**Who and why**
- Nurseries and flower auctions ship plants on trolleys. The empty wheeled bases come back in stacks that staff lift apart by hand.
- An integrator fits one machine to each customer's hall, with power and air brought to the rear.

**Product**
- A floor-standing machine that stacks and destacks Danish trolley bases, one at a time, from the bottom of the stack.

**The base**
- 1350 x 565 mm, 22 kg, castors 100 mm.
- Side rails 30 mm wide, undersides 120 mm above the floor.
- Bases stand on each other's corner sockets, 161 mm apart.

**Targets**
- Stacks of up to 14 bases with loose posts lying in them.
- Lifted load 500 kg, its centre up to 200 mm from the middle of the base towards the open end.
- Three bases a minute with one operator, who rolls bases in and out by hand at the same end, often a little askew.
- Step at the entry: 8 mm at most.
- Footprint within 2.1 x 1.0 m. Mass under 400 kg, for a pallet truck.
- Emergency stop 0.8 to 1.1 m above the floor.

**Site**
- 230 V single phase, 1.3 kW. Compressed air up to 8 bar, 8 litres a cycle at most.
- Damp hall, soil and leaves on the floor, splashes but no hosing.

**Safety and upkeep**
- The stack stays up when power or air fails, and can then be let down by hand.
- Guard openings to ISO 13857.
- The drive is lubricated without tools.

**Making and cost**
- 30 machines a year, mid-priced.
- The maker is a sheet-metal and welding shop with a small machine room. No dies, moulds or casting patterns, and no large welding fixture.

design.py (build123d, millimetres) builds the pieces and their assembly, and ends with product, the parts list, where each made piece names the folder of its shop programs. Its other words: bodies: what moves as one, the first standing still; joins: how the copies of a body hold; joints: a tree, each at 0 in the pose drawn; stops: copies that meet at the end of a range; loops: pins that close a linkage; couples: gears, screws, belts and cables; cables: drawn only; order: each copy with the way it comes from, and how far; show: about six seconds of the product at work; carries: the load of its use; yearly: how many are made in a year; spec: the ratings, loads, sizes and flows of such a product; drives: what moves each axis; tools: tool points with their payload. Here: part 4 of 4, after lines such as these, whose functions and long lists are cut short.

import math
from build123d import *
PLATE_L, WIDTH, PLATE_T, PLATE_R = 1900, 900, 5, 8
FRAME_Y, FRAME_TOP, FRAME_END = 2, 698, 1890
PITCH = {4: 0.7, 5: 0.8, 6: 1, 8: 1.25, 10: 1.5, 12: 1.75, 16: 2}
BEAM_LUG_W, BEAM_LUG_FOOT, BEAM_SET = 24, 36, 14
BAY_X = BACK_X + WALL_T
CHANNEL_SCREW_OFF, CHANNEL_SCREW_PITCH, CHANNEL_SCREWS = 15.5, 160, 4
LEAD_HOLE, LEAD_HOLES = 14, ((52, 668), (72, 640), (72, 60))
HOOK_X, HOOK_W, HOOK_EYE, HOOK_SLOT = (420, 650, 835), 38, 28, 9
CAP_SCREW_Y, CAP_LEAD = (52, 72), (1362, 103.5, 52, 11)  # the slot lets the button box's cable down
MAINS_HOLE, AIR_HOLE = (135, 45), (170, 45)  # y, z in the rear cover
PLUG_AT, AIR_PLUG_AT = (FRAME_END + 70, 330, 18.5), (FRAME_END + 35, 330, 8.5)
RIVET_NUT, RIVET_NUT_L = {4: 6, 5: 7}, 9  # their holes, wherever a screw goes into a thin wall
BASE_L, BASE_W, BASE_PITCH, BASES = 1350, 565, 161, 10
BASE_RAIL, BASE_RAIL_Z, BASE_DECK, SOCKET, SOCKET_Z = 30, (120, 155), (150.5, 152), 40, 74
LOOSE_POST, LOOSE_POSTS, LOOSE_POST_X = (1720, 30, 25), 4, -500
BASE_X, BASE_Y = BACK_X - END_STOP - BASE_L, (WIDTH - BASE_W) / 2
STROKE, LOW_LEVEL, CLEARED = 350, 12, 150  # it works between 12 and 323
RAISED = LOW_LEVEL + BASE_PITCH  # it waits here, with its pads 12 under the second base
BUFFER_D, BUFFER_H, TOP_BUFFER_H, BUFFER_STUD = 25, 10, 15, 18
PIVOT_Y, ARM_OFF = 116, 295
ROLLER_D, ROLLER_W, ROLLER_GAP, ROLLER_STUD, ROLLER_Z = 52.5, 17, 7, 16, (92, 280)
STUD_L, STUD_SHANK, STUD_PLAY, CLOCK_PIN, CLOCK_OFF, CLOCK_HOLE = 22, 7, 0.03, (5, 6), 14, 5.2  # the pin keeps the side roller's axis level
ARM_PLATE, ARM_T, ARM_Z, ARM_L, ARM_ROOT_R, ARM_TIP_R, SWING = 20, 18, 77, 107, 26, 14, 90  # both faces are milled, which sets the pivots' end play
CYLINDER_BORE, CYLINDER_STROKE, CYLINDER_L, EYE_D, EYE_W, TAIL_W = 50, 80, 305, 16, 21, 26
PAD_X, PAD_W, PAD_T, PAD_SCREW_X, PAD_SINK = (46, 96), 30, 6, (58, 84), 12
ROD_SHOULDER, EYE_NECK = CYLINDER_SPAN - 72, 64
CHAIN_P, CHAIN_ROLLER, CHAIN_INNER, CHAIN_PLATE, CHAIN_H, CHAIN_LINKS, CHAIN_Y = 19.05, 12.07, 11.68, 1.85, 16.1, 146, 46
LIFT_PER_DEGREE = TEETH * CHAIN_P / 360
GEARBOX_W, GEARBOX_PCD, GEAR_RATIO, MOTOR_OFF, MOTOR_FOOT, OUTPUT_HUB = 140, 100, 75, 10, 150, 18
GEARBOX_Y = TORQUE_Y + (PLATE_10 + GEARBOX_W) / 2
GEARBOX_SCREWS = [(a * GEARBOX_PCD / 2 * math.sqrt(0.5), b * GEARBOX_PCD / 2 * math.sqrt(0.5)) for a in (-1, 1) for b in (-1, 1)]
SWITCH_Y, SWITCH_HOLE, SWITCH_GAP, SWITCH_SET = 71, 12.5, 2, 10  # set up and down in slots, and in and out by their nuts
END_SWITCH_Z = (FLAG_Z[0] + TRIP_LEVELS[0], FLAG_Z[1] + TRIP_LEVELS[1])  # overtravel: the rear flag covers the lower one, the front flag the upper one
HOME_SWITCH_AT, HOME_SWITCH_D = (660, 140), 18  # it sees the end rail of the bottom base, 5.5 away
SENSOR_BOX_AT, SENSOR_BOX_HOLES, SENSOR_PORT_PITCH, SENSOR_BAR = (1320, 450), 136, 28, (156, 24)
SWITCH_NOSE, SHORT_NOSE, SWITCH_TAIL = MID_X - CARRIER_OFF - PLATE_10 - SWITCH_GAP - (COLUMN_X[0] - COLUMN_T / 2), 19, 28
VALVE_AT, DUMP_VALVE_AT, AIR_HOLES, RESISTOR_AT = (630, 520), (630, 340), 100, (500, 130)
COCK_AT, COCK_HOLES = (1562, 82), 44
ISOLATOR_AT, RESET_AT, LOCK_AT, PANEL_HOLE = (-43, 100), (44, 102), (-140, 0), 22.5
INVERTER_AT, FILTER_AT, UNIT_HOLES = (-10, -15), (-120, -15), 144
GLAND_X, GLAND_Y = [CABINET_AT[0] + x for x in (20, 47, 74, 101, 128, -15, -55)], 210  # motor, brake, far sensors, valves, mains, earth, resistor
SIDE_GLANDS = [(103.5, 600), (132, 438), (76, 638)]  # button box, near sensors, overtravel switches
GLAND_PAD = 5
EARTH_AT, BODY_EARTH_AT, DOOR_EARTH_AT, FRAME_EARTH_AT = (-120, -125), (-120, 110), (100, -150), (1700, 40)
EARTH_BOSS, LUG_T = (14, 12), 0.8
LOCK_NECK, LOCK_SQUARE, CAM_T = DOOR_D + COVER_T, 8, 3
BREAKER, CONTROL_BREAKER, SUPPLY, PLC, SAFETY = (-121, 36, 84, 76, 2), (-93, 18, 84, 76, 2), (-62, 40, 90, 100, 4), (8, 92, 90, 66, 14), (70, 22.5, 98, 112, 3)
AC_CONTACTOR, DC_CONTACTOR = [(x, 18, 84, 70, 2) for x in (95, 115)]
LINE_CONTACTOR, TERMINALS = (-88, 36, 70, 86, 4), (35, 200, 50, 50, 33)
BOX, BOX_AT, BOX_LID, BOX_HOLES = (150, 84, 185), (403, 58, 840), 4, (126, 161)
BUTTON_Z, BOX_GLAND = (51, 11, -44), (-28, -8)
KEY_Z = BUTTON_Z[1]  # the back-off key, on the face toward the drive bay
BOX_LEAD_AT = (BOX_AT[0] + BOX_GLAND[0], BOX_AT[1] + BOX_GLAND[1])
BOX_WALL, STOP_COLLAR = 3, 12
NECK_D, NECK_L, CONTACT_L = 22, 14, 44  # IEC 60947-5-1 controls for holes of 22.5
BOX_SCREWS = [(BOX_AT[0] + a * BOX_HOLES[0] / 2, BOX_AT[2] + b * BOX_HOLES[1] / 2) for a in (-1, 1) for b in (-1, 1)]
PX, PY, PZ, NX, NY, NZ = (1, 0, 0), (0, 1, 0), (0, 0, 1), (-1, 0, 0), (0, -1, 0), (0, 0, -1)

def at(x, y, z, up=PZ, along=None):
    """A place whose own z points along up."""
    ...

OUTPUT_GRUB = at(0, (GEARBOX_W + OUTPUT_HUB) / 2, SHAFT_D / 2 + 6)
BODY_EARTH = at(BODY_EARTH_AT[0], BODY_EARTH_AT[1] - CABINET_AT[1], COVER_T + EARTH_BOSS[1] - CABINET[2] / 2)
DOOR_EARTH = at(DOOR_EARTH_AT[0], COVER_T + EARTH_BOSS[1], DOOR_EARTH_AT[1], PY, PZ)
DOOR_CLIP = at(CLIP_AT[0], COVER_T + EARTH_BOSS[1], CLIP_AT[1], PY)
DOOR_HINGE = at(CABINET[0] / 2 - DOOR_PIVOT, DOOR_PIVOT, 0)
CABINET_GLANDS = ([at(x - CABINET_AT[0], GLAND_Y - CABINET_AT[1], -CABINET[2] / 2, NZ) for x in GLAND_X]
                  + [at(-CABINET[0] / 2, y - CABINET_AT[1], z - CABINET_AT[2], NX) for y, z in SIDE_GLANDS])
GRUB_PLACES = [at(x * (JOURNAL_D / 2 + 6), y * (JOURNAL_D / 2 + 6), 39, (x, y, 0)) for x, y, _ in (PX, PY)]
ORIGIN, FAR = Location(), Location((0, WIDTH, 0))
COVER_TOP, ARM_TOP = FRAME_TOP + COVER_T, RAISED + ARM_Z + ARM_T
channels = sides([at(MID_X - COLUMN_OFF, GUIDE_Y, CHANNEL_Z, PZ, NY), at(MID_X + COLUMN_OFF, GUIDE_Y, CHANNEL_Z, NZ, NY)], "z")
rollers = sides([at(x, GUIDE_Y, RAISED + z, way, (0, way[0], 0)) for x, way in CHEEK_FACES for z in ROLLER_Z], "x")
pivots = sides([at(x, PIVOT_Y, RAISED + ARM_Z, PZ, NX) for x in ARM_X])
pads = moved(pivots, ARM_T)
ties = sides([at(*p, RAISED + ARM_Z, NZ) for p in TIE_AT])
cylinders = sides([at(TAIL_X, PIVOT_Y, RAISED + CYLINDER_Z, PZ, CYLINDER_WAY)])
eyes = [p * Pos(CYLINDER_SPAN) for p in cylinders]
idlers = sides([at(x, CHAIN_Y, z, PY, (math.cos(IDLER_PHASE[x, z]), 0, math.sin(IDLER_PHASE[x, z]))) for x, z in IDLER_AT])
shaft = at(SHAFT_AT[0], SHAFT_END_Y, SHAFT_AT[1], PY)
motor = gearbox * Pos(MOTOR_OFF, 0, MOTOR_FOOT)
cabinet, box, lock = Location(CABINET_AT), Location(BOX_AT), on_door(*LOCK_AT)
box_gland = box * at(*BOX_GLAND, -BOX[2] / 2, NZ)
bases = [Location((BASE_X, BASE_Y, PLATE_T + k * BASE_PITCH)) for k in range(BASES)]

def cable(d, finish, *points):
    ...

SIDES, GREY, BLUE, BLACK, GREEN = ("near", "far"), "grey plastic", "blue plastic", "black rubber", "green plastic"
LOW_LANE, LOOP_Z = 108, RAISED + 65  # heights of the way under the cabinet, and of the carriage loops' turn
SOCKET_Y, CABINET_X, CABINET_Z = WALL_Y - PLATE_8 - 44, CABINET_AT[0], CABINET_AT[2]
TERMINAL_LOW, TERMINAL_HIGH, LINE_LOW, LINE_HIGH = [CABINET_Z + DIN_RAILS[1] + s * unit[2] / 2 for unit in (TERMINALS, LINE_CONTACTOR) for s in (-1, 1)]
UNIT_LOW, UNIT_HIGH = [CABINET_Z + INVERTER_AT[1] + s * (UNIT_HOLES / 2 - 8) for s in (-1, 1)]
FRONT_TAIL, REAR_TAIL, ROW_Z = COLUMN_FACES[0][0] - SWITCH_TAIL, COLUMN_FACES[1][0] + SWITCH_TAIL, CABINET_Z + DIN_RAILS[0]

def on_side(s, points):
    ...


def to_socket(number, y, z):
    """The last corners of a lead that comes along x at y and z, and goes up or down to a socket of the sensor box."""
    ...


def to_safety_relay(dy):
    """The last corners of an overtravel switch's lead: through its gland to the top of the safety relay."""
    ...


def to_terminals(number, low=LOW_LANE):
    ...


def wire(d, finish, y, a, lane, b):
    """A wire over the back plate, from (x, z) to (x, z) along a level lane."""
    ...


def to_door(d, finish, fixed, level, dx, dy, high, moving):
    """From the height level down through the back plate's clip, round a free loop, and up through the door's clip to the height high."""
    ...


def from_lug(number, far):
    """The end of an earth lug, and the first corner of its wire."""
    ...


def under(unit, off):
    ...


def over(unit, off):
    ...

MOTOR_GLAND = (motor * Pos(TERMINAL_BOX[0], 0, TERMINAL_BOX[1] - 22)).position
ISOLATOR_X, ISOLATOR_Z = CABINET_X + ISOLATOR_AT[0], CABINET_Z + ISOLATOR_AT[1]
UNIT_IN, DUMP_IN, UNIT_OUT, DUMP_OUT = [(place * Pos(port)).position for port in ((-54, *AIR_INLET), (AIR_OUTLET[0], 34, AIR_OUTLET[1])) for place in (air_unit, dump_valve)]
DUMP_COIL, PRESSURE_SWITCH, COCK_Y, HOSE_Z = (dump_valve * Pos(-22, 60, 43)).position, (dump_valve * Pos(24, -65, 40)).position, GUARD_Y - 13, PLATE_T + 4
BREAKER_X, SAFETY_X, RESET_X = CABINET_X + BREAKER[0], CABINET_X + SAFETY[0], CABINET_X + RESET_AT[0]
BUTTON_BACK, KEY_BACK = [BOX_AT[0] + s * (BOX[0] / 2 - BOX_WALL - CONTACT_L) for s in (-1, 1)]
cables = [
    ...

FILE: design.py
    cable(4, GREY, (REAR_TAIL, SWITCH_Y, END_SWITCH_Z[0]), (1230, SWITCH_Y, END_SWITCH_Z[0]), (1230, 85, 200), (1230, 85, SIDE_GLANDS[2][1]), (1385, 85, SIDE_GLANDS[2][1]), *to_safety_relay(5)),
    cable(4, GREY, (BAY_X + SWITCH_TAIL, *HOME_SWITCH_AT), (1495, *HOME_SWITCH_AT), (1495, HOME_SWITCH_AT[0], 205), *on_side(1, [(1495, 85, 205), *to_socket(6, 85, 205)])),
    cable(4, GREY, PRESSURE_SWITCH, (PRESSURE_SWITCH.X, PRESSURE_SWITCH.Y, 245), *on_side(1, [(PRESSURE_SWITCH.X, SWITCH_Y, 245), *to_socket(7, SWITCH_Y, 245)])),
    cable(4, GREY, DUMP_COIL, (DUMP_COIL.X, DUMP_COIL.Y, VALVE_AT[1] - 55)),
    cable(7, GREY, (SENSOR_BOX_AT[0] + 60, *SIDE_GLANDS[1]), (1510, *SIDE_GLANDS[1]), (1510, SIDE_GLANDS[1][0], 496), (1680, SIDE_GLANDS[1][0], 496), (1680, 195, 496), (1680, 195, under(PLC, 0)[1])),
    cable(7, GREY, *on_side(1, [(SENSOR_BOX_AT[0] + 60, *SIDE_GLANDS[1]), (GLAND_X[2], *SIDE_GLANDS[1]), (GLAND_X[2], SIDE_GLANDS[1][0], LOW_LANE)]), *to_terminals(2)),
    cable(6, GREY, (BAY_X + 58, VALVE_AT[0] + 22, VALVE_AT[1]), (GLAND_X[3], VALVE_AT[0] + 22, VALVE_AT[1]), (GLAND_X[3], VALVE_AT[0] + 22, LOW_LANE), *to_terminals(3)),
    cable(9, GREY, tuple(MOTOR_GLAND - (0, 22, 0)), (GLAND_X[0], GEARBOX_Y - 22, LOW_LANE), *to_terminals(0)),
    cable(7, GREY, tuple(MOTOR_GLAND + (0, 22, 0)), (GLAND_X[0], GEARBOX_Y + 22, 250), (GLAND_X[1], GEARBOX_Y + 22, 190), (GLAND_X[1], GEARBOX_Y + 22, LOW_LANE), *to_terminals(1)),
    cable(8, GREY, PLUG_AT, (PLUG_AT[0], 240, PLUG_AT[2]), (PLUG_AT[0], *MAINS_HOLE), (GLAND_X[4], *MAINS_HOLE), *to_terminals(4)),
    cable(7, BLACK, *[(x, RESISTOR_AT[0] + 5, z) for x, z in ((BAY_X + 20, RESISTOR_AT[1] - UNIT_HOLES / 2 + 8), (BAY_X + 20, 30), (1790, 30), (1790, 75))], (1790, 190, 75), (GLAND_X[6], 190, 75),
          *to_terminals(6, LOW_LANE + 10)),
    cable(8, "light grey plastic", (*BOX_LEAD_AT, BOX_AT[2] + BUTTON_Z[2] - 15), (*BOX_LEAD_AT, LEAD_HOLES[0][1] - 6), (260, *LEAD_HOLES[0]), (155, *LEAD_HOLES[0]),
          *[(x, y, FRAME_TOP + 8) for x, y in ((155, 112), (1250, 112), (1310, CAP_LEAD[1]), (CAP_LEAD[0] + 6, CAP_LEAD[1]))],
          (CAP_LEAD[0] + 6, *SIDE_GLANDS[0]), (1512, *SIDE_GLANDS[0]), (1512, SIDE_GLANDS[0][0], 652), (SAFETY_X, 160, 652), (SAFETY_X, 160, over(SAFETY, 0)[1])),
    cable(8, BLACK, AIR_PLUG_AT, (AIR_PLUG_AT[0], 260, AIR_PLUG_AT[2]), (AIR_PLUG_AT[0], *AIR_HOLE), (1870, *AIR_HOLE), (1835, AIR_HOLE[0], HOSE_Z), (1760, AIR_HOLE[0], HOSE_Z), (1690, COCK_Y, HOSE_Z),
          (COCK_AT[0] - 64, COCK_Y, HOSE_Z), (COCK_AT[0] - 64, COCK_Y, COCK_AT[1]), (COCK_AT[0] - 34, COCK_Y, COCK_AT[1])),
    cable(10, BLACK, (COCK_AT[0] + 34, COCK_Y, COCK_AT[1]), (1660, COCK_Y, COCK_AT[1]), (1815, 60, 26), (1815, 200, 26), (1815, 262, 80), (1815, 560, 80), (UNIT_IN.X, 675, 80), (UNIT_IN.X, 675, UNIT_IN.Z), UNIT_IN),
    cable(8, BLUE, UNIT_OUT, (UNIT_OUT.X, UNIT_OUT.Y, 480), (1600, 540, 480), (1540, 540, DUMP_IN.Z), (DUMP_IN.X, 540, DUMP_IN.Z), DUMP_IN),
    cable(8, BLUE, DUMP_OUT, (DUMP_OUT.X, DUMP_OUT.Y, 400), (DUMP_OUT.X, VALVE_AT[0], 445), (DUMP_OUT.X, VALVE_AT[0], VALVE_AT[1] - 49)),
    to_door(5, BLACK, [(1788, 212, TERMINAL_HIGH), (1788, 212, 470)], 470, -3, -3, 462, [(ISOLATOR_X, 65, 462), (ISOLATOR_X, 65, ISOLATOR_Z - 24)]),
    to_door(5, BLACK, [(BREAKER_X, 215, over(BREAKER, 0)[1]), (BREAKER_X, 215, 645), (1825, 215, 645), (1825, 215, 560)], 500, 3, 3, 570, [(ISOLATOR_X, 70, 570), (ISOLATOR_X, 70, ISOLATOR_Z + 24)]),
    to_door(3, BLUE, [(SAFETY_X, 150, under(SAFETY, 0)[1]), (SAFETY_X, 150, 490), (1825, 205, 490)], 460, 3, -3, 480, [(RESET_X, 72, 480), (RESET_X, 72, CABINET_Z + RESET_AT[1] - 15)]),
    to_door(3, GREEN, [(1796, 222, TERMINAL_HIGH), (1796, 222, 450)], 450, -3, 3, 445, from_lug(2, 163)[::-1]),
    cable(3, GREEN, *from_lug(0, 30), (1620, 223, CABINET_Z + EARTH_AT[1]), (1640, 223, CABINET_Z + EARTH_AT[1]), (1640, 223, TERMINAL_HIGH)),
    cable(3, GREEN, *from_lug(1, 73), (1638, BODY_EARTH_AT[1], 205), (1638, GLAND_Y, 205), (1638, GLAND_Y, TERMINAL_LOW)),
    cable(4, GREEN, *from_lug(3, 30), *to_terminals(5, FRAME_EARTH_AT[1] + 47)),
    wire(5, BLACK, 210, under(BREAKER, -9), 0, (BREAKER[0] - 9, UNIT_HIGH)),
    wire(3, BLACK, 203, under(BREAKER, 6), 510, under(CONTROL_BREAKER, 0)),
    wire(3, BLACK, 203, over(CONTROL_BREAKER, -4), 640, over(SUPPLY, -10)),
    wire(3, BLACK, 185, over(CONTROL_BREAKER, 4), 636, over(AC_CONTACTOR, -4)),
    wire(5, BLACK, 195, (FILTER_AT[0] - 8, UNIT_LOW), 312, (LINE_CONTACTOR[0] - 6, LINE_HIGH)),
    wire(5, BLACK, 172, (LINE_CONTACTOR[0] - 6, LINE_LOW), 192, (-40, UNIT_LOW)),
    wire(3, BLUE, 220, (LINE_CONTACTOR[0] + 12, LINE_LOW), 200, (-45, TERMINAL_LOW)),  # the thermal switch to the line contactor's coil
    *[cable(d, BLACK, (GLAND_X[n], 188, UNIT_LOW), (GLAND_X[n], 188, 318), (GLAND_X[n], GLAND_Y, 293), (GLAND_X[n], GLAND_Y, TERMINAL_HIGH)) for d, n in ((7, 0), (5, 6))],  # motor, resistor
    wire(3, BLUE, 200, under(SUPPLY, 10), 510, under(PLC, -32)),
    wire(4, BLUE, 185, under(PLC, -14), 0, (PLC[0] - 14, UNIT_HIGH)),
    wire(3, BLUE, 180, under(SAFETY, -6), 495, (30, UNIT_HIGH)),
    wire(3, BLUE, 200, over(PLC, 34), 640, over(SAFETY, 0)),
    wire(3, BLUE, 184, (40, UNIT_HIGH), 482, under(AC_CONTACTOR, -5)),  # the inverter's brake relay
    wire(3, BLUE, 192, under(PLC, 40), 504, under(DC_CONTACTOR, -5)),  # the PLC's brake output
    wire(3, BLUE, 214, under(SAFETY, 6), 510, under(AC_CONTACTOR, 0)), wire(3, BLUE, 206, over(AC_CONTACTOR, 0), 634, over(DC_CONTACTOR, 0)),  # the loop through the mirror contacts
    wire(3, BLUE, 202, under(SAFETY, -2), 0, (SAFETY[0] - 2, TERMINAL_HIGH)),
    *[wire(3, BLACK, 205, under(unit, off), 0, (unit[0] + off, TERMINAL_HIGH)) for unit, off in ((AC_CONTACTOR, 5), (DC_CONTACTOR, -3))],
    wire(5, BLUE, 222, under(PLC, 26), 500, (82, TERMINAL_HIGH)),
    *[cable(3, BLUE, (BUTTON_BACK, y, BOX_AT[2] + BUTTON_Z[2]), (BUTTON_BACK + 11, y, BOX_AT[2] + BUTTON_Z[2]), (BUTTON_BACK + 11, y, BOX_AT[2] + z), (BUTTON_BACK, y, BOX_AT[2] + z)) for y, z in zip((50, 58), BUTTON_Z)],
    cable(3, BLUE, (BUTTON_BACK, 46, BOX_AT[2] + BUTTON_Z[2] - 8), (KEY_BACK - 16, 46, BOX_AT[2] + BUTTON_Z[2] - 8), (KEY_BACK - 16, 46, BOX_AT[2] + KEY_Z), (KEY_BACK, 46, BOX_AT[2] + KEY_Z)),
    cable(3, BLUE, (BUTTON_BACK, 66, BOX_AT[2] + BUTTON_Z[2]), (BOX_AT[0], 66, BOX_AT[2] + BUTTON_Z[2]), (BOX_AT[0], 66, BOX_AT[2] + BOX[2] / 2 - BOX_WALL - CONTACT_L)),
]


# Pieces

def made(name, material, finish):
    return {name: {"folder": name.lower().replace(" ", "_"), "material": material, "finish": finish}}


def bought(names, what, material=None, finish=None, grams=None, **more):
    given = {"bought": what, "material": material, "finish": finish, "grams": grams, **more}
    return {name: {k: v for k, v in given.items() if v is not None} for name in ([names] if isinstance(names, str) else names)}


def thread(male, d, pitch, place, start, end):
    return {"male": male, "d": d, "pitch": pitch, "from": list((place * Pos(Z=start)).position), "to": list((place * Pos(Z=end)).position)}


S235, S355, DC01, C45 = "mild steel S235", "structural steel S355", "steel DC01", "steel C45"
FRAME_PAINT, YELLOW, PALE, ZINC = "black paint", "#f0ae00 paint", "#cfd3d6 paint", "zinc steel"  # the yellow is RAL 1003
GEARMOTOR = "helical-bevel brake gearmotor, induction motor 1.1 kW 1400 rpm 230 V IP55, gearbox 75:1 400 N m, hollow shaft 40, brake 15 N m with hand release"
CYLINDER, ROLLER = "pneumatic cylinder, double-acting, bore 50 stroke 80, cushioned, with flow restrictors", "combined track roller bearing 52.5 with adjustable side roller, stud M16x1.5 and locating pin"
IDLER_BEARING = "double-row ball bearing 4205-2RS, 25 x 52 x 18, static load 14.6 kN"
ENCLOSURE, CONTROL_BOX = "steel enclosure 380 x 500 x 210 IP55 with hinged door, cut-outs to order", "ABS control box 150 x 185 x 88 IP65 with lid, cut-outs to order"
LOCK = "quarter-turn cabinet lock, double-bit, with O-ring and end stops"
NECK, NUT_22 = [thread(True, NECK_D, 1.5, ORIGIN, 0, -NECK_L)], [thread(False, NECK_D, 1.5, ORIGIN, 0, NECK_L)]

pieces = {}
for names, material, finish in (
    (("Floor plate", "Near wall", "Far wall", "Back wall", "Side post", "Bay post", "Top rail", "Rear rail", "Front column", "Rear column", "Cap lug", "Idler frame", "Tensioner plate", "Bearing plate",
      "Torque rib", "Cabinet bar", "Entry bracket", "Barrier lug", "Sensor bar", "Frame strap", "Hose hanger", "Filler post", "End stop", "Deflector plate", "Jack lug", "Air recess",
      "Deflector gusset", "Nip guard", "Near cap", "Far cap", "Lead hook", "Chain guard", "Sill guard", "Box stand", "Torque arm"), S235, FRAME_PAINT),
    (("Near panel", "Far panel", "Top cover", "Rear cover"), DC01, YELLOW),
    (("Carrier beam", "Cheek", "Hub", "Tail post", "Chain lug", "Lug gusset", "Cheek rib", "Carriage strut", "Front doubler", "Rear doubler"), S355, FRAME_PAINT),
    (("Front arm", "Rear arm", "Chain dog"), S355, ZINC),
    (("Tie rod", "Chain keeper", "End washer", "Top stop", "Tensioner block", "Back plate"), S235, ZINC),
    (("Guide channel",), S355, "blackened steel"),
    (("Drive sprocket", "Idler sprocket", "Idler axle", "Idler spacer"), C45, "blackened steel"),
    (("Cross shaft",), C45, "steel"),
    (("Arm pin",), "alloy steel 42CrMo4", "steel"),
    (("Arm bush", "Tie bush"), "phosphor bronze", "bronze"),
    (("Wear pad",), "acetal (POM)", "white plastic"),
):
    for name in names:
        pieces |= made(name, material, finish)
# The screws and bolts of the lift and the arms that have no lock nut go in with medium thread lock.
for entry in (
    bought(["Channel screw", "Cam screw", "Clip screw"], "ISO4762 M6x10", finish="blackened steel"), bought(["Guard screw", "Earth screw"], "ISO4762 M6x12"), bought("Cabinet screw", "ISO4762 M6x30"),
    bought(["Top stop screw", "Gearbox screw"], "ISO4762 M8x20"), bought(["Fitting screw", "Box screw"], "ISO4762 M4x16"), bought("Unit screw", "ISO4762 M4x12"), bought("Rail screw", "ISO4762 M4x6"),
    bought("Cover screw", "ISO7380 M5x12", finish=YELLOW), bought("Tie screw", "ISO7380 M8x25"), bought("End screw", "ISO7380 M8x16"), bought("Pad screw", "ISO10642 M5x12"),
    bought("Lip screw", "ISO4762 M12x16"), bought("Jack screw", "ISO4017 M8x80"), bought("Jack nut", "ISO4032 M8"), bought("Set screw", "ISO4026 M8x12"), bought(["Bearing set screw", "Gearbox set screw"], "ISO4026 M6x6"),
    bought(["Eye bolt", "Idler bolt"], "ISO4017 M16x40"), bought("Bearing bolt", "ISO4017 M12x30"), bought("Dog bolt", "ISO4017 M12x45"), bought("Torque bolt", "ISO4017 M12x60"),
    bought(["Eye washer", "Idler washer"], "ISO7089 M16"), bought(["Bearing washer", "Torque washer", "Dog washer"], "ISO7089 M12"),
    bought(["Dog nut", "Torque nut"], "ISO7040 M12"), bought(["Roller nut", "Rod nut"], "ISO4035 M16x1.5"), bought("Switch nut", "ISO4035 M12x1"), bought("Earth nut", "ISO4032 M6"),
    bought("Idler bearing inner", IDLER_BEARING, "steel", "steel", 55), bought("Idler bearing outer", IDLER_BEARING, "steel", "steel", 105), bought("Cable gland", "GLAND M16", finish="light grey plastic"),
    bought("Circlip", "circlip DIN 472 52 x 2", "spring steel", "blackened steel", 8, flexible=True),
    bought("Sprocket key", "parallel key DIN 6885 A 10 x 8 x 45", C45, "steel", 27), bought("Gearbox key", "parallel key DIN 6885 A 12 x 8 x 100", C45, "steel", 73),
    bought("Lift chain", f"roller chain ISO 606 12B-1 with self-lubricating sintered bushes, 19.05 mm pitch, {CHAIN_LINKS} links, 29 kN", "steel", "blackened steel", 3200),
    bought("Bearing housing", "flange ball bearing unit UCF207, sealed", "cast iron", "#2f5a45 paint", 1050),
    bought("Bearing insert", "flange ball bearing unit UCF207, sealed", "steel", "steel", 400, threads=[thread(False, 6, 1, p, 0, -6) for p in GRUB_PLACES]),
    bought("Roller stud", ROLLER, "steel", "steel", 240, threads=[thread(True, ROLLER_STUD, 1.5, ORIGIN, -STUD_SHANK, -STUD_L)]), bought("Guide roller", ROLLER, "steel", "steel", 140),
    bought("Buffer", "rubber buffer 25 x 10, stud M6 cut to 5", "rubber", BLACK, 11, threads=[thread(True, 6, 1, ORIGIN, 0, -PLATE_T)]),
    bought("Top buffer", "rubber buffer 25 x 15, stud M6 x 18", "rubber", BLACK, 17, threads=[thread(True, 6, 1, ORIGIN, 0, -BUFFER_STUD)]),
    bought("Torque bush", "bonded torque-arm bush 12 x 25 x 30, steel sleeves", "steel", "blackened steel", 45),
    bought("Gearbox housing", GEARMOTOR, "cast iron", "#46607a paint", 14000, threads=[thread(False, 8, 1.25, at(x, -GEARBOX_W / 2, z, NY), 0, -16) for x, z in GEARBOX_SCREWS]),
    bought("Gearbox output", GEARMOTOR, "steel", "steel", 3500, threads=[thread(False, 6, 1, OUTPUT_GRUB, 1, -6)]),
    bought("Motor stator", GEARMOTOR, "aluminium", "#46607a paint", 9500), bought("Motor rotor", GEARMOTOR, "steel", "steel", 4000),
    bought("Motor brake", GEARMOTOR, "steel", ZINC, 3000), bought("Fan cowl", GEARMOTOR, "steel", "#46607a paint", 500),
    bought("Cylinder barrel", CYLINDER, "aluminium", "aluminium", 950), bought("Cylinder rod", CYLINDER, "stainless steel", "chrome", 520, threads=[thread(True, 16, 1.5, at(ROD_SHOULDER, 0, 0, PX), 0, 32)]),
    bought("Rod eye", "rod end bearing ISO 8139 M16x1.5", "steel", ZINC, 160, threads=[thread(False, 16, 1.5, at(-EYE_NECK, 0, 0, PX), 0, 28)]), bought("Eye ball", "rod end bearing ISO 8139 M16x1.5", "steel", "steel", 50),
    bought("Reed switch", "reed position switch 24 V for round cylinders", "plastic", "black plastic", 15),
    bought("Switch band", "band clip for a cylinder switch, bore 50", "stainless steel", "steel", 7, flexible=True),
    bought("Lift switch", "inductive position switch M12, 24 V PNP, 4 mm", "brass", "chrome", 35, threads=[thread(True, 12, 1, ORIGIN, 0, -SWITCH_NOSE)]),
    bought("Overtravel switch", "inductive safety limit switch M12, 24 V, two channels, 4 mm", "brass", "chrome", 35, threads=[thread(True, 12, 1, ORIGIN, 0, -SWITCH_NOSE)]),
    bought("Home switch", "inductive position switch M18 short, 24 V PNP, 20 mm", "brass", "chrome", 55, threads=[thread(True, HOME_SWITCH_D, 1, ORIGIN, 0, -SHORT_NOSE)]),
    bought("Home switch nut", "sensor nut M18 x 1", "brass", "chrome", 8, threads=[thread(False, HOME_SWITCH_D, 1, ORIGIN, 0, 4)]),
    bought("Light barrier", "through-beam light barrier M12, 24 V, sender or receiver", "brass", "chrome", 25, threads=[thread(True, 12, 1, ORIGIN, 0, -SHORT_NOSE)]),
    bought("Sensor box", "sensor distributor 8 x M12, 24 V, IP67", "plastic", "dark grey plastic", 320),
    bought("Valve block", "two 5/2 double-solenoid valves 24 V 2 W on a manifold, G1/8", "aluminium", "aluminium", 650),
    bought("Dump valve", "3/2 soft-start and exhaust solenoid valve G1/4, spring return, 24 V 2 W, with silencer and pressure switch", "aluminium", "aluminium", 560),
    bought("Air service unit", "filter-regulator G1/4, 10 bar, with gauge", "aluminium", "grey plastic", 450),
    bought("Air cock", "lockable 3/2 air cock G1/4", "aluminium", "aluminium", 110), bought("Air plug", "air plug nipple DN 7.2 for hose 8", "brass", "brass", 30),
    bought("Cabinet", ENCLOSURE, "steel", PALE, 6500, threads=[*[thread(False, 16, 1.5, p, 0, -GLAND_PAD) for p in CABINET_GLANDS], thread(False, 6, 1, BODY_EARTH, 0, -EARTH_BOSS[1])]),
    bought("Cabinet door", ENCLOSURE, "steel", PALE, 2500, threads=[thread(False, 6, 1, p, 0, -EARTH_BOSS[1]) for p in (DOOR_EARTH, DOOR_CLIP)]),
    bought("Door lock", LOCK, "zinc", "black plastic", 35, threads=NECK), bought("Lock insert", LOCK, "zinc", "chrome", 15, threads=[thread(False, 6, 1, ORIGIN, -LOCK_NECK - CAM_T, 12 - LOCK_NECK - CAM_T)]),
    bought("Lock cam", "cam 45 for quarter-turn lock, 8 mm square", "steel", ZINC, 21), bought("Lock nut", "panel nut M22 x 1.5", "steel", ZINC, 10, threads=[thread(False, NECK_D, 1.5, ORIGIN, 0, 5)]),
    bought("Sealing washer", "bonded sealing washer 6.7 x 16 x 2, steel with EPDM lip", "steel", ZINC, 2),
    bought("DIN rail", "DIN rail TS 35 x 7.5, 280 long", "steel", ZINC, 90),
    bought("Circuit breaker", "circuit breaker C16, two poles, 230 V", "plastic", "white plastic", 220), bought("Power supply", "power supply 230 V to 24 V 2.5 A 60 W", "plastic", "grey plastic", 330),
    bought("Control breaker", "circuit breaker C2, two poles in one module, 230 V", "plastic", "white plastic", 120),
    bought("PLC", "PLC 24 V, 24 inputs, 16 outputs", "plastic", "dark grey plastic", 380), bought("Safety relay", "configurable safety relay 24 V, four two-channel inputs, timed override, signal outputs, feedback loop", "plastic", "yellow plastic", 190),
    bought("Brake contactor", "contactor 230 V 6 A with mirror contact, coil 24 V with suppressor", "plastic", "grey plastic", 130),
    bought("Line contactor", "contactor 230 V 25 A, two poles, coil 24 V with suppressor", "plastic", "grey plastic", 260),
    bought("Terminal strip", "33 terminal blocks 2.5 mm2 with earth terminals", "plastic", "grey plastic", 280),
    bought("Frequency inverter", "frequency inverter motor driver 1.5 kW, 230 V one phase in, 7 A, brake relay, torque limit and safe torque off", "plastic", "dark grey plastic", 1500),
    bought("Mains filter", "low-leakage mains filter 230 V 16 A", "steel", ZINC, 420), bought("Braking resistor", "braking resistor 100 ohm 150 W, IP54, with thermal switch and earth core", "aluminium", "aluminium", 300),
    bought("Isolator handle", "lockable isolator handle, 22 mm fixing", "plastic", "black plastic", 60, threads=NECK), bought("Isolator switch", "main switch 230 V 20 A, two poles", "plastic", "dark grey plastic", 110, threads=NUT_22),
    bought(["Reset button", "Start button"], "push button 22 mm, green", "plastic", "#10a070 plastic", 18, threads=NECK), bought("Halt button", "push button 22 mm, red", "plastic", "#a8182c plastic", 18, threads=NECK),
    bought("Selector switch", "selector switch 22 mm, stack or destack", "plastic", "black plastic", 25, threads=NECK),
    bought("Back-off key switch", "key switch 22 mm, two positions, key trapped when turned", "zinc", "chrome", 70, threads=NECK),
    bought("Emergency stop button", "emergency stop button 22 mm, latching mushroom", "plastic", "#e8402c plastic", 40, threads=NECK),
    bought("Stop collar", "yellow collar for emergency stop", "plastic", "#f0a030 plastic", 6), bought("Legend plate", "legend plate for 22 mm button", "plastic", "#3a5a58 plastic", 3),
    bought("Contact block", "contact block 24 V 3 A with fixing nut for 22 mm controls", "plastic", "dark grey plastic", 30, threads=NUT_22),
    bought("Button box", CONTROL_BOX, "ABS", "#d4d6da plastic", 330, threads=[thread(False, 16, 1.5, box.inverse() * box_gland, 0, -GLAND_PAD - 1), *[thread(False, 4, 0.7, at(x - BOX_AT[0], BOX[1] / 2, z - BOX_AT[2], PY), 0, -14) for x, z in BOX_SCREWS]]),
    bought("Box lid", CONTROL_BOX, "ABS", "#d4d6da plastic", 115),
    bought("Cover grommet", "rubber grommet for hole 14, sheet 1.5", "rubber", BLACK, 2), bought("Column grommet", "rubber grommet for hole 14, sheet 4", "rubber", BLACK, 2),
    bought("Bundle grommet", "rubber grommet for hole 32, sheet 4", "rubber", BLACK, 4), bought("Cap grommet", "oval rubber grommet for slot 52 x 11, sheet 3", "rubber", BLACK, 3),
    bought("Cable tie", "cable tie 4.8 x 200", "PA6", "black plastic", 1, flexible=True), bought("Wire clip", "cable clamp, P-clip 14, hole 6.4", "PA6", "black plastic", 2),
    bought("Earth lock washer", "serrated lock washer DIN 6798 A 6.4", "spring steel", ZINC, 0.4), bought("Earth lug", "ring cable lug M6, 2.5 to 4 mm2, tinned", "copper", ZINC, 2),
    *[bought(name, f"blind rivet nut M{d}, knurled, flush head", "steel", ZINC, grams, threads=[thread(False, d, PITCH[d], ORIGIN, 0, RIVET_NUT_L)]) for name, d, grams in (("Rivet nut", 5, 1.4), ("Small rivet nut", 4, 1.1))],
    bought("Tube plug", "ribbed end plug for square tube 30 x 30 x 2", "LDPE", "black plastic", 3.5),
    bought("Access cap", "blind rubber grommet for hole 64, sheet 1.5", "rubber", BLACK, 9),
    bought("Mains plug", "mains plug CEE 7/7 230 V 16 A", "plastic", "black plastic", 55),
    bought("Trolley base", "Danish trolley base 1350 x 565", "steel", "#9aa3ab paint", 19600, prop=True), bought("Trolley wheel", "Danish trolley base 1350 x 565", "plastic", "#8a6a58 plastic", 600, prop=True),
    bought("Trolley post", "Danish trolley post", "steel", "#8794a1 paint", 2100, prop=True),
):
    pieces |= entry


# Bodies, joints and joins

def copies(name, *numbers):
    return [f"{name}-{n}" for n in numbers]


def first(name, count):
    return copies(name, *range(1, count + 1))


def share(k, count, *names):
    """The k-th group of count copies, of each of these pieces."""
    return [copy for name in names for copy in copies(name, *range(k * count + 1, (k + 1) * count + 1))]


def one(name, k):
    return f"{name}-{k + 1}"


def trolley(k):
    return [one("Trolley base", k), *share(k, 4, "Trolley wheel"), *(share(k, LOOSE_POSTS, "Trolley post") if k < BASES - 1 else [])]


def hinge(name, on, moves, place, axis, **more):
    return {"name": name, "type": "hinge", "on": on, "moves": moves, "at": list(place.position), "axis": list(axis), **more}


def slide(name, on, moves, place, axis, span, **more):
    return {"name": name, "type": "slide", "on": on, "moves": moves, "at": list(place.position), "axis": list(axis), "range": span, **more}


def joined(how, copy, *others):
    return [[copy, other, how] for other in others]


LIFTS, LIFT_RANGE, ROLL_OUT = ("lift", "far lift"), [-RAISED, STROKE - RAISED], 1950
ARM_GAP = BASE_PITCH + PLATE_T + BASE_RAIL_Z[0] - ARM_TOP - PAD_T  # between the waiting pads and the second base
NUT_WALLS = [*[post for post in first("Side post", 4) for _ in range(3)], *["Bay post-3"] * 3, *first("Top rail", 2) * 2, *["Back wall-1"] * 3, *["Rear rail-1"] * 3,
             *[post for post in first("Bay post", 3) for _ in range(3)], *["Near cap-1"] * 2, "Bay post-1"]
EARTH_PARTS = ("Earth lock washer", "Earth lug", "Earth screw")
DIN_UNITS = ("Circuit breaker-1", "Control breaker-1", "Power supply-1", "PLC-1", "Safety relay-1", *first("Brake contactor", 2)), ("Line contactor-1", "Terminal strip-1")
IDLERS = ("top idler", "deflector", "low idler", "tensioner")
bodies = {
    "frame": ["Floor plate-1"],
    "cross shaft": ["Cross shaft-1", "Gearbox key-1", "Gearbox output-1", "Gearbox set screw-1", *share(0, 2, "Sprocket key", "Bearing insert", "Drive sprocket", "Set screw"), *first("Bearing set screw", 4)],
    "rotor": ["Motor rotor-1"],
    "door": ["Cabinet door-1", "Isolator handle-1", "Isolator switch-1", "Legend plate-1", "Reset button-1", "Contact block-5", "Door lock-1", "Lock nut-1", "Wire clip-2", "Clip screw-2", *share(2, 1, *EARTH_PARTS)],
    "lock": ["Lock insert-1", "Lock cam-1", "Cam screw-1"],
    "bottom base": trolley(0),
    "stack": [copy for k in range(1, BASES) for copy in trolley(k)],
}

joints = [hinge("cross shaft", "frame", "cross shaft", shaft, PY), hinge("rotor", "frame", "rotor", motor, PZ),
          hinge("door", "frame", "door", cabinet * DOOR_HINGE, PZ, range=[0, 110], after={"lock": 90}, holds_by=["Lock cam-1", "Cabinet-1"]),
          hinge("lock", "door", "lock", lock, NY, range=[0, 90], holds_by=["Lock insert-1", "Door lock-1"]),
          slide("stack", "frame", "stack", bases[1], PZ, [-BASE_PITCH, LIFT_RANGE[1] - ARM_GAP], loose=True, after={"bottom base": ROLL_OUT}),
          slide("bottom base", "frame", "bottom base", bases[0], NX, [0, ROLL_OUT], loose=True, after={"stack": CLEARED - ARM_GAP})]
couples = [{"follows": "cross shaft", "drive": "lift", "ratio": 1 / LIFT_PER_DEGREE, "between": ["Drive sprocket-1", "Chain dog-1"], "belt": "Lift chain-1"},
           {"follows": "far lift", "drive": "cross shaft", "ratio": LIFT_PER_DEGREE, "between": ["Chain dog-2", "Drive sprocket-2"], "belt": "Lift chain-2"},
           {"follows": "rotor", "drive": "cross shaft", "ratio": GEAR_RATIO, "between": ["Motor rotor-1", "Gearbox output-1"], "unit": True}]
loops, stops = [], []
joins = [  # MIG fillet welds; the walls are stitched
    *joined("weld", "Floor plate-1", "Back wall-1", "Torque rib-1", *first("Bay post", 3), *first("Side post", 4), "Near wall-1", "Far wall-1",
            "Filler post-1", *share(0, 2, "Front column", "Rear column", "Idler frame", "Tensioner plate", "Deflector plate", "Bearing plate", "Barrier lug", "Frame strap", "End stop", "Deflector gusset", "Rear doubler")),
    *joined("weld", "Back wall-1", "Near wall-1", "Far wall-1", "Torque rib-1", *share(0, 2, "Cabinet bar", "End stop")), ["Top rail-1", "Filler post-1", "weld"],
    *joined("weld", "Bay post-2", "Torque rib-1", *first("Cabinet bar", 2)),
    *joined("weld", "Rear rail-1", *first("Top rail", 2), *first("Bay post", 2)), *joined("weld", "Bay post-3", "Top rail-2", "Air recess-1"),
    ["Torque bush-1", "Torque arm-1", "press"],
    *[[one("Rivet nut", k), wall, "crimp"] for k, wall in enumerate(NUT_WALLS)],
    *joined("crimp", "Back wall-1", *first("Small rivet nut", 6)), *joined("crimp", "Chain guard-1", *copies("Small rivet nut", 7, 8)), *joined("crimp", "Air recess-1", *copies("Small rivet nut", 9, 10)),
    *[[one("Tube plug", k), one("Top rail", k // 2), "press"] for k in range(4)],
    ["Access cap-1", "Near panel-1", "snap"], ["Access cap-2", "Far panel-1", "snap"],
    *joined("snap", "DIN rail-1", *DIN_UNITS[0]), *joined("snap", "DIN rail-2", *DIN_UNITS[1]),
    ["Cover grommet-1", "Near panel-1", "snap"], *joined("snap", "Rear cover-1", *copies("Cover grommet", 2, 3)), *joined("snap", "Air recess-1", *copies("Cover grommet", 4, 5)), ["Cap grommet-1", "Near cap-1", "snap"],
    *[[one("Trolley base", k), one("Trolley base", k - 1), "rests"] for k in range(2, BASES)],
    *[[post, one("Trolley base", k), "rests"] for k in range(BASES - 1) for post in share(k, LOOSE_POSTS, "Trolley post")],
]
for s, side in enumerate(SIDES):
    carriage, wall, turn = f"{side} carriage", f"{side.title()} wall-1", PZ if s else NZ
    bodies[carriage] = [*share(s, 1, "Carrier beam", "Carriage strut", "Tail post", "Chain lug", "Chain dog", "Chain keeper"), *share(s, 2, "Cheek", "Cheek rib", "Hub", "Lug gusset", "Dog washer", "Dog bolt", "Dog nut", "Arm bush"), *share(2 + s, 2, "Arm bush"),
                        *share(s, 4, "Roller stud", "Roller nut"), *share(4 + s, 1, "End washer", "End screw"), one("Cable tie", 2 * s + 1)]
    for k, end in enumerate(("front", "rear")):
        n = 2 * s + k
        bodies[f"{side} {end} arm"] = [one(f"{end.title()} arm", s), *share(n, 1, "Arm pin", "Wear pad", "Lip screw", "End washer", "End screw", "Tie bush", "Tie screw"), *share(n, 2, "Pad screw")]
        joins += [[one("Arm pin", n), one(f"{end.title()} arm", s), "press"], *joined("press", one("Hub", n), *copies("Arm bush", n + 1, n + 5)),
                  *joined("weld", one("Carrier beam", s), *share(n, 1, "Hub", "Cheek", "Cheek rib", "Lug gusset")), [one("Lug gusset", n), one("Chain lug", s), "weld"],
                  *joined("weld", one("Cheek", n), one("Cheek rib", n), one("Carriage strut", s)),
                  *joined("weld", one(f"{end.title()} column", s), wall, one("Side post", n), one("Cap lug", n)), *joined("weld", one("Top rail", s), one("Side post", n), one("Cap lug", n))]
    bodies[f"{side} front arm"] += share(s, 1, "Eye ball", "Eye washer", "Eye bolt")
    bodies[f"{side} tie rod"] = [one("Tie rod", s)]
    bodies[f"{side} cylinder"] = [one("Cylinder barrel", s), *share(s, 2, "Reed switch", "Switch band")]
    bodies[f"{side} piston"] = share(s, 1, "Cylinder rod", "Rod nut", "Rod eye")
    joins += [*joined("weld", one("Carrier beam", s), one("Tail post", s), one("Chain lug", s)), *joined("weld", one("Top rail", s), *share(s, 1, "Idler frame", "Hose hanger")),
              *joined("weld", wall, *share(s, 1, "Entry bracket", "Bearing plate", "Sensor bar", "Front doubler", "Rear doubler")), [one("Front doubler", s), one("Front column", s), "weld"],
              *joined("weld", one("Side post", 2 * s), *share(s, 1, "Entry bracket", "Frame strap")), *joined("weld", one("Side post", 2 * s + 1), *share(s, 1, "Deflector plate", "Nip guard")),
              *joined("weld", one("Deflector gusset", s), *share(s, 1, "Deflector plate", "Bearing plate")),
              *joined("weld", f"{side.title()} cap-1", *share(s, len(HOOK_X), "Lead hook")), [one("Jack lug", s), one("Tensioner plate", s), "weld"],
              [one("Cable tie", 2 * s), one("Hose hanger", s), "tie"], [one("Cable tie", 2 * s + 1), one("Chain keeper", s), "tie"],
              *[join for n in (2 * s, 2 * s + 1) for join in joined("clamp", one("Switch band", n), one("Cylinder barrel", s), one("Reed switch", n))],
              *joined("snap", one("Front column", s), *share(s, 3, "Column grommet")), [one("Rear column", s), one("Bundle grommet", s), "snap"]]
    joints += [slide(LIFTS[s], "frame", carriage, channels[2 * s], PZ, LIFT_RANGE),
               hinge(f"{side} arms", carriage, f"{side} front arm", pivots[2 * s], turn, range=[0, SWING]),
               hinge(f"{side} rear arm", carriage, f"{side} rear arm", pivots[2 * s + 1], turn),
               hinge(f"{side} tie rod", f"{side} front arm", f"{side} tie rod", ties[2 * s], PZ),
               hinge(f"{side} cylinder", carriage, f"{side} cylinder", cylinders[s], PZ),
               slide(f"{side} piston", f"{side} cylinder", f"{side} piston", cylinders[s], tuple(Plane(cylinders[s]).x_dir), [0, CYLINDER_STROKE])]
    loops += [{"between": [f"{side} tie rod", f"{side} rear arm"], "at": list(ties[2 * s + 1].position), "axis": list(PZ)},
              {"between": [f"{side} piston", f"{side} front arm"], "at": list(eyes[s].position), "axis": list(PZ)}]
    stops += [{"joint": LIFTS[s], "at": end, "between": [one("Cheek", 2 * s), one(name, 2 * s)]} for name, end in zip(("Buffer", "Top buffer"), LIFT_RANGE)]
    for n, name in enumerate(IDLERS, len(IDLERS) * s):
        bodies[f"{side} {name}"] = share(n, 1, "Idler sprocket", "Idler bearing outer", "Circlip")
        joints.append(hinge(f"{side} {name}", "frame", f"{side} {name}", idlers[n], PY))
        couples.append({"follows": f"{side} {name}", "drive": "cross shaft", "between": [one("Idler sprocket", n), one("Drive sprocket", s)], "belt": one("Lift chain", s), "crossed": name in ("deflector", "tensioner")})
        joins.append([one("Idler bearing outer", n), one("Idler sprocket", n), "press"])
    for n in range(4 * s, 4 * s + 4):
        bodies[f"roller {n + 1}"] = [one("Guide roller", n)]
        joints.append(hinge(f"roller {n + 1}", carriage, f"roller {n + 1}", rollers[n], PX))


# Order of assembly

def put(names, way=None, travel=0, **more):
    return {"put": [names] if isinstance(names, str) else list(names), **({"from": list(way), "travel": travel} if way else {}), **more}


def group(name, *steps):
    return {"group": name, "steps": list(steps)}


def side_frame(s):
    out = PY if s else NY
    return [put([one(name, s) for name in ("Front column", "Rear column", "Idler frame", "Tensioner plate", "Deflector plate", "Bearing plate", "Barrier lug")], PZ, 20), put(one("Jack lug", s), out, 30),
            put(one("Deflector gusset", s), PZ, 230), group(f"{SIDES[s]} wall", put(f"{SIDES[s].title()} wall-1"), put(share(s, 1, "Front doubler", "Rear doubler"), out, 100)),
            put(f"@{SIDES[s]} wall", path=[[0, -100 * out[1], 0], [0, 0, 750]]), put(share(s, 2, "Side post"), out, 50), put(one("Nip guard", s), out, 20),
            put(one("Entry bracket", s), PZ, 620), put(one("Frame strap", s), out, 20), put(one("Sensor bar", s), out, 160)]


def earth_steps(number, way):
    return [put(one(name, number), way, 20) for name in EARTH_PARTS]


def carriage_steps(s):
    side, out, inward = SIDES[s], (PY if s else NY), (NY if s else PY)
    arm = lambda k, end: group(f"{side} {end} arm", put(one(f"{end.title()} arm", s)), put(one("Arm pin", 2 * s + k), PZ, 90), put(one("Wear pad", 2 * s + k), PZ, 20), put(share(2 * s + k, 2, "Pad screw"), PZ, 20),
                               put(one("Lip screw", 2 * s + k), PZ, 30))
    along = tuple(Plane(cylinders[s]).x_dir)
    return [
        arm(0, "front"), arm(1, "rear"),
        group(f"{side} arms", put(one("Tie rod", s)), put(share(s, 2, "Tie bush"), NZ, 20), put([f"@{side} front arm"], PZ, 90), put([f"@{side} rear arm"], PZ, 90), put(share(s, 2, "Tie screw"), NZ, 70)),
        group(f"{side} cylinder", put(share(s, 1, "Cylinder barrel", "Cylinder rod")), put(share(s, 2, "Reed switch"), PZ, 50), put(share(s, 2, "Switch band"), in_place="wound"),
              put(one("Rod nut", s), along, 40), put(share(s, 1, "Rod eye", "Eye ball"), along, 40)),
        group(f"{side} carriage", put(one("Carrier beam", s)), put([*share(s, 2, "Hub"), one("Tail post", s)], PZ, 70), put(one("Chain lug", s), out, 80), put(share(s, 2, "Lug gusset"), PZ, 200),
              put(one("Cheek", 2 * s), NX, 20), put(one("Cheek", 2 * s + 1), PX, 20), put(share(s, 2, "Cheek rib"), out, 50), put(one("Carriage strut", s), inward, 30),
              put(share(s, 2, "Arm bush"), PZ, 30), put(share(2 + s, 2, "Arm bush"), NZ, 30),
              *[step for k, way in enumerate((NX, PX)) for step in (put(share(2 * s + k, 2, "Roller stud", "Guide roller"), way, 30), put(share(2 * s + k, 2, "Roller nut"), (-way[0], 0, 0), 13))],
              put([f"@{side} arms"], PZ, 70), put(share(s, 2, "End washer"), NZ, 20), put(share(s, 2, "End screw"), NZ, 30),
              put(one("Eye washer", s), PZ, 20), put([f"@{side} cylinder"], PZ, 40), put(one("Eye bolt", s), PZ, 50), put(one("End washer", 4 + s), PZ, 20), put(one("End screw", 4 + s), PZ, 30)),
        put(one("Guide channel", 2 * s), PZ, 660), put(one("Guide channel", 2 * s + 1), PZ, 660), put(share(2 * s, CHANNEL_SCREWS, "Channel screw"), NX, 20), put(share(2 * s + 1, CHANNEL_SCREWS, "Channel screw"), PX, 20),
        put(share(s, 2, "Buffer"), PZ, 20),
        put(one("Jack nut", s), PZ, 20), put(one("Jack screw", s), PZ, 100),
        *[step for k in reversed(range(len(IDLERS))) for n in [len(IDLERS) * s + k] for step in (
            group(f"idler {n + 1}", put(one("Idler sprocket", n)), put(share(n, 1, "Idler bearing outer", "Idler bearing inner"), inward, 30), put(one("Circlip", n), inward, 10), put(one("Idler axle", n), inward, 30), put(one("Idler spacer", n), out, 20)),
            put([f"@idler {n + 1}"], PZ, 720), put(one("Tensioner block", s) if IDLERS[k] == "tensioner" else one("Idler washer", n - s), out, 20), put(one("Idler bolt", n), out, 50))],
        put([f"@{side} carriage"], PZ, 580),
        *[step for n, way in ((2 * s, NX), (2 * s + 1, PX)) for step in (
            group(f"top stop {n + 1}", put(one("Top stop", n)), put(one("Top buffer", n), NZ, 30)), put([f"@top stop {n + 1}"], PZ, 80), put(share(n, 2, "Top stop screw"), way, 30))],
        put(share(s, 1, "Bearing housing", "Bearing insert"), out, 120), put(share(s, 4, "Bearing washer"), out, 20), put(share(s, 4, "Bearing bolt"), out, 40),
        put(one("Bearing set screw", 3 * s), PX, 20), put(one("Bearing set screw", s + 1), PZ, 20),
        put(one("Sprocket key", s), PX, 20), put(one("Drive sprocket", s), out, 80), put(one("Set screw", s), PX, 20),
        put(one("Lift chain", s), in_place="threaded"),
        put(one("Chain keeper", s), path=[[0, 26 * inward[1], 0], [0, 0, 450]]), put(one("Chain dog", s), path=[[-16, 0, 0], [0, 70 * out[1], 0]]),
        put(share(s, 2, "Dog washer"), out, 20), put(share(s, 2, "Dog bolt"), out, 50), put(share(s, 2, "Dog nut"), inward, 20),
        put(one("Sensor box", s), out, 160), put(share(s, 2, "Unit screw"), out, 20),
        put(one("Light barrier", s), path=[[0, 0, -BEAM_SET], [0, 70 * out[1], 0]]), put(one("Switch nut", 8 + s), path=[[0, 17 * inward[1], 0], [0, 0, 30]]), put(share(s, 3, "Column grommet"), NX, 20), put(one("Bundle grommet", s), PX, 20),
        put(share(s, 2, "Cable tie"), in_place="tied"),
    ]


order = [
    put("Floor plate-1"), *side_frame(0), *side_frame(1), put("Back wall-1", PX, 480), put("Torque rib-1", PZ, 20), put(first("Bay post", 3), PZ, 70), put(first("Cabinet bar", 2), PZ, 30),
    put(first("End stop", 2), PZ, 750), put("Filler post-1", NY, 70), put("Air recess-1", PX, 100), put(first("Top rail", 2), PZ, 50), put("Rear rail-1", PZ, 50), put(first("Cap lug", 4), PZ, 50),
    *[put(one("Hose hanger", s), path=[[0, y, 0], [0, 0, 200]]) for s, y in enumerate((25, -25))],
    *[put(copies("Rivet nut", *range(a, b)), way, 20) for a, b, way in ((1, 7, NY), (7, 16, PY), (16, 26, PZ), (26, 35, PX), (37, 38, PY))], put(first("Small rivet nut", 6), PX, 460), put(copies("Small rivet nut", 9, 10), PX, 100),
    put(copies("Tube plug", 1, 3), NX, 20), put(copies("Tube plug", 2, 4), PX, 20), *earth_steps(3, NY),
    group("gearmotor", put([f"{name}-1" for name in ("Gearbox housing", "Gearbox output", "Motor stator", "Motor rotor", "Motor brake", "Fan cowl")]), put("Torque arm-1", NY, 20), put("Torque bush-1", NY, 30), put(first("Gearbox screw", 4), NY, 30)),
    put("@gearmotor", PZ, 720), put("Torque washer-1", PY, 20), put("Torque bolt-1", PY, 70), put("Torque nut-1", NY, 25),
    group("shaft", put("Cross shaft-1"), put("Gearbox key-1", PX, 20)), put("@shaft", PY, 880), put("Gearbox set screw-1", PZ, 20),
    put(["Overtravel switch-2", "Lift switch-3"], NX, 45), put(["Overtravel switch-1", *copies("Lift switch", 1, 2, 4, 5, 6)], PX, 45), put("Home switch-1", PX, 30),
    put(copies("Switch nut", 1, 2), path=[[60, 0, 0], [0, -90, 0]]), put(copies("Switch nut", *range(3, 9)), path=[[-220, 0, 0], [0, 0, 550]]), put("Home switch nut-1", NX, 30),
    *carriage_steps(0), *carriage_steps(1),
    put("Cover grommet-4", NY, 20), put("Cover grommet-5", PZ, 20), put("Air service unit-1", PX, 100), put(copies("Fitting screw", 9, 10), PX, 100),
    put(["Valve block-1", "Dump valve-1"], PX, 460), put("Braking resistor-1", path=[[2, 0, 0], [0, 0, 110], [460, 0, 0]]), put(first("Fitting screw", 6), PX, 460),
    group("back plate", put("Back plate-1"), put(first("DIN rail", 2), NY, 20), put(first("Rail screw", 4), NY, 20), put([*DIN_UNITS[0], *DIN_UNITS[1]], NY, 20),
          put(["Frequency inverter-1", "Mains filter-1"], NY, 20), put(share(1, 4, "Unit screw"), NY, 20), *earth_steps(0, NY), put("Earth nut-1", PY, 20), put("Wire clip-1", NY, 20), put("Clip screw-1", NY, 20)),
    group("door", put("Cabinet door-1"), put("Legend plate-1", NY, 20), put(["Isolator handle-1", "Reset button-1"], NY, 20), put(["Isolator switch-1", "Contact block-5"], PY, 30),
          put(["Door lock-1", "Lock insert-1"], NY, 30), put("Lock nut-1", PY, 30), *earth_steps(2, PY), put("Wire clip-2", PY, 20), put("Clip screw-2", PY, 20)),
    group("cabinet", put("Cabinet-1"), put(first("Cable gland", 6), NZ, 20), put("@back plate", NY, 220), *earth_steps(1, PZ)),
    put(first("Sealing washer", 4), NY, 280), put("@cabinet", NY, 280), put(first("Cabinet screw", 4), NY, 40),
    put("Cable gland-7", path=[[0, 0, -40], [40, 0, 0], [0, -240, 0]]), put(copies("Cable gland", 8, 9, 10), path=[[-30, 0, 0], [0, 0, 300]]),
    put("Lock cam-1", path=[[20, 0, 0], [0, -60, 0]]), put("Cam screw-1", path=[[0, 20, 0], [30, 0, 0], [0, -90, 0]]), put("@door", NY, 60),
    group("guard", put("Chain guard-1"), put(copies("Small rivet nut", 7, 8), NY, 20), put("Air cock-1", NY, 20), put(copies("Fitting screw", 7, 8), NY, 20)), put("@guard", NY, 150), put("Sill guard-1", PX, 300), put(first("Guard screw", 2), PX, 20), put("Cover screw-45", PY, 20),
    *[step for s, side in enumerate(SIDES) for step in (
        group(f"{side} cap", put(f"{side.title()} cap-1"), put(share(s, len(HOOK_X), "Lead hook"), NZ, 20), *([] if s else [put([*copies("Rivet nut", 35, 36), "Cap grommet-1"], PZ, 20)])), put(f"@{side} cap", PZ, 100),
        put(copies("Cover screw", *range(10 * s + 7, 10 * s + 11)), PZ, 20),
        put(f"{side.title()} panel-1", path=[[0, 0, 4], [0, 110 if s else -110, 0]]), put(copies("Cover screw", *range(10 * s + 1, 10 * s + 7)), PY if s else NY, 20))],
    put(copies("Cover screw", 21, 22, 23), PY, 20), put("Top cover-1", PZ, 50), put(copies("Cover screw", *range(24, 34)), PZ, 20),
    put("Rear cover-1", PX, 40), put(copies("Cover screw", *range(34, 43)), PX, 20), put("Cover grommet-1", PZ, 20), put(copies("Cover grommet", 2, 3), PX, 20),
    put("Access cap-1", NY, 20), put("Access cap-2", PY, 20),
    put("Box stand-1", PZ, 50), put(copies("Cover screw", 43, 44), PZ, 20),
    group("button box", put("Button box-1"), put(copies("Contact block", 1, 2, 3, 4, 6), PY, 90), put(["Start button-1", "Halt button-1", "Selector switch-1"], NX, 20), put("Back-off key switch-1", PX, 20), put("Stop collar-1", PZ, 20),
          put("Emergency stop button-1", PZ, 40), put("Cable gland-11", NZ, 20), put("Box lid-1", PY, 20)),
    put("@button box", NY, 110), put(first("Box screw", 4), PY, 30), put(["Mains plug-1", "Air plug-1"], PZ, 50),
    *[step for k in range(BASES) for step in (put(trolley(k)[:5], PZ, 800), *([put(trolley(k)[5:], PZ, 800)] if k < BASES - 1 else []))],
]

product = {
    "name": "Trolley stacking and destacking machine",
    "yearly": 30,
    "pieces": pieces,
    "bodies": bodies,
    "joins": joins,
    "joints": joints,
    "stops": stops,
    "loops": loops,
    "couples": couples,
    "drives": [
        # Motor and gearbox could give over 500 N m. The inverter allows 305, and the gearbox's 400 while speeding up, at the sprockets' radius of 51.8 mm.
        # Driving down it allows a third of that, as the carriages sink by their weight.
        {"joint": "lift", "by": ["Motor stator-1", "Motor rotor-1"], "rated": 5900, "peak": 7700, "speed": 100, "brake": True},
        *[{"joint": f"{side} arms", "by": share(s, 1, "Cylinder barrel", "Cylinder rod"), "rated": 30, "peak": 39, "speed": 60} for s, side in enumerate(SIDES)],
    ],
    "tools": [{"on": one("Wear pad", n), "at": list((pads[n] * Pos(BASE_Y + BASE_RAIL / 2 - PIVOT_Y, 0, PAD_T)).position), "payload_kg": 125} for n in range(4)],  # 500 kg in all
    "cables": cables,
    "order": order,
    "show": [
        {"move": {"near arms": SWING, "far arms": SWING}, "seconds": 1},
        {"move": {"lift": ARM_GAP}, "seconds": 0.3},
        {"move": {"lift": CLEARED, "stack": CLEARED - ARM_GAP}, "seconds": 1.5},
        {"move": {"bottom base": ROLL_OUT}, "seconds": 1.5},
        {"move": {"lift": ARM_GAP - BASE_PITCH, "stack": -BASE_PITCH}, "seconds": 2},
        {"move": {"lift": -BASE_PITCH}, "seconds": 0.3},
        {"move": {"near arms": 0, "far arms": 0}, "seconds": 0.8},
    ],
    "carries": [{"on": first("Wear pad", 4), "newtons": 4900}],
    "spec": {"grams": 300000, "volts": 230, "watts": 1300},
}
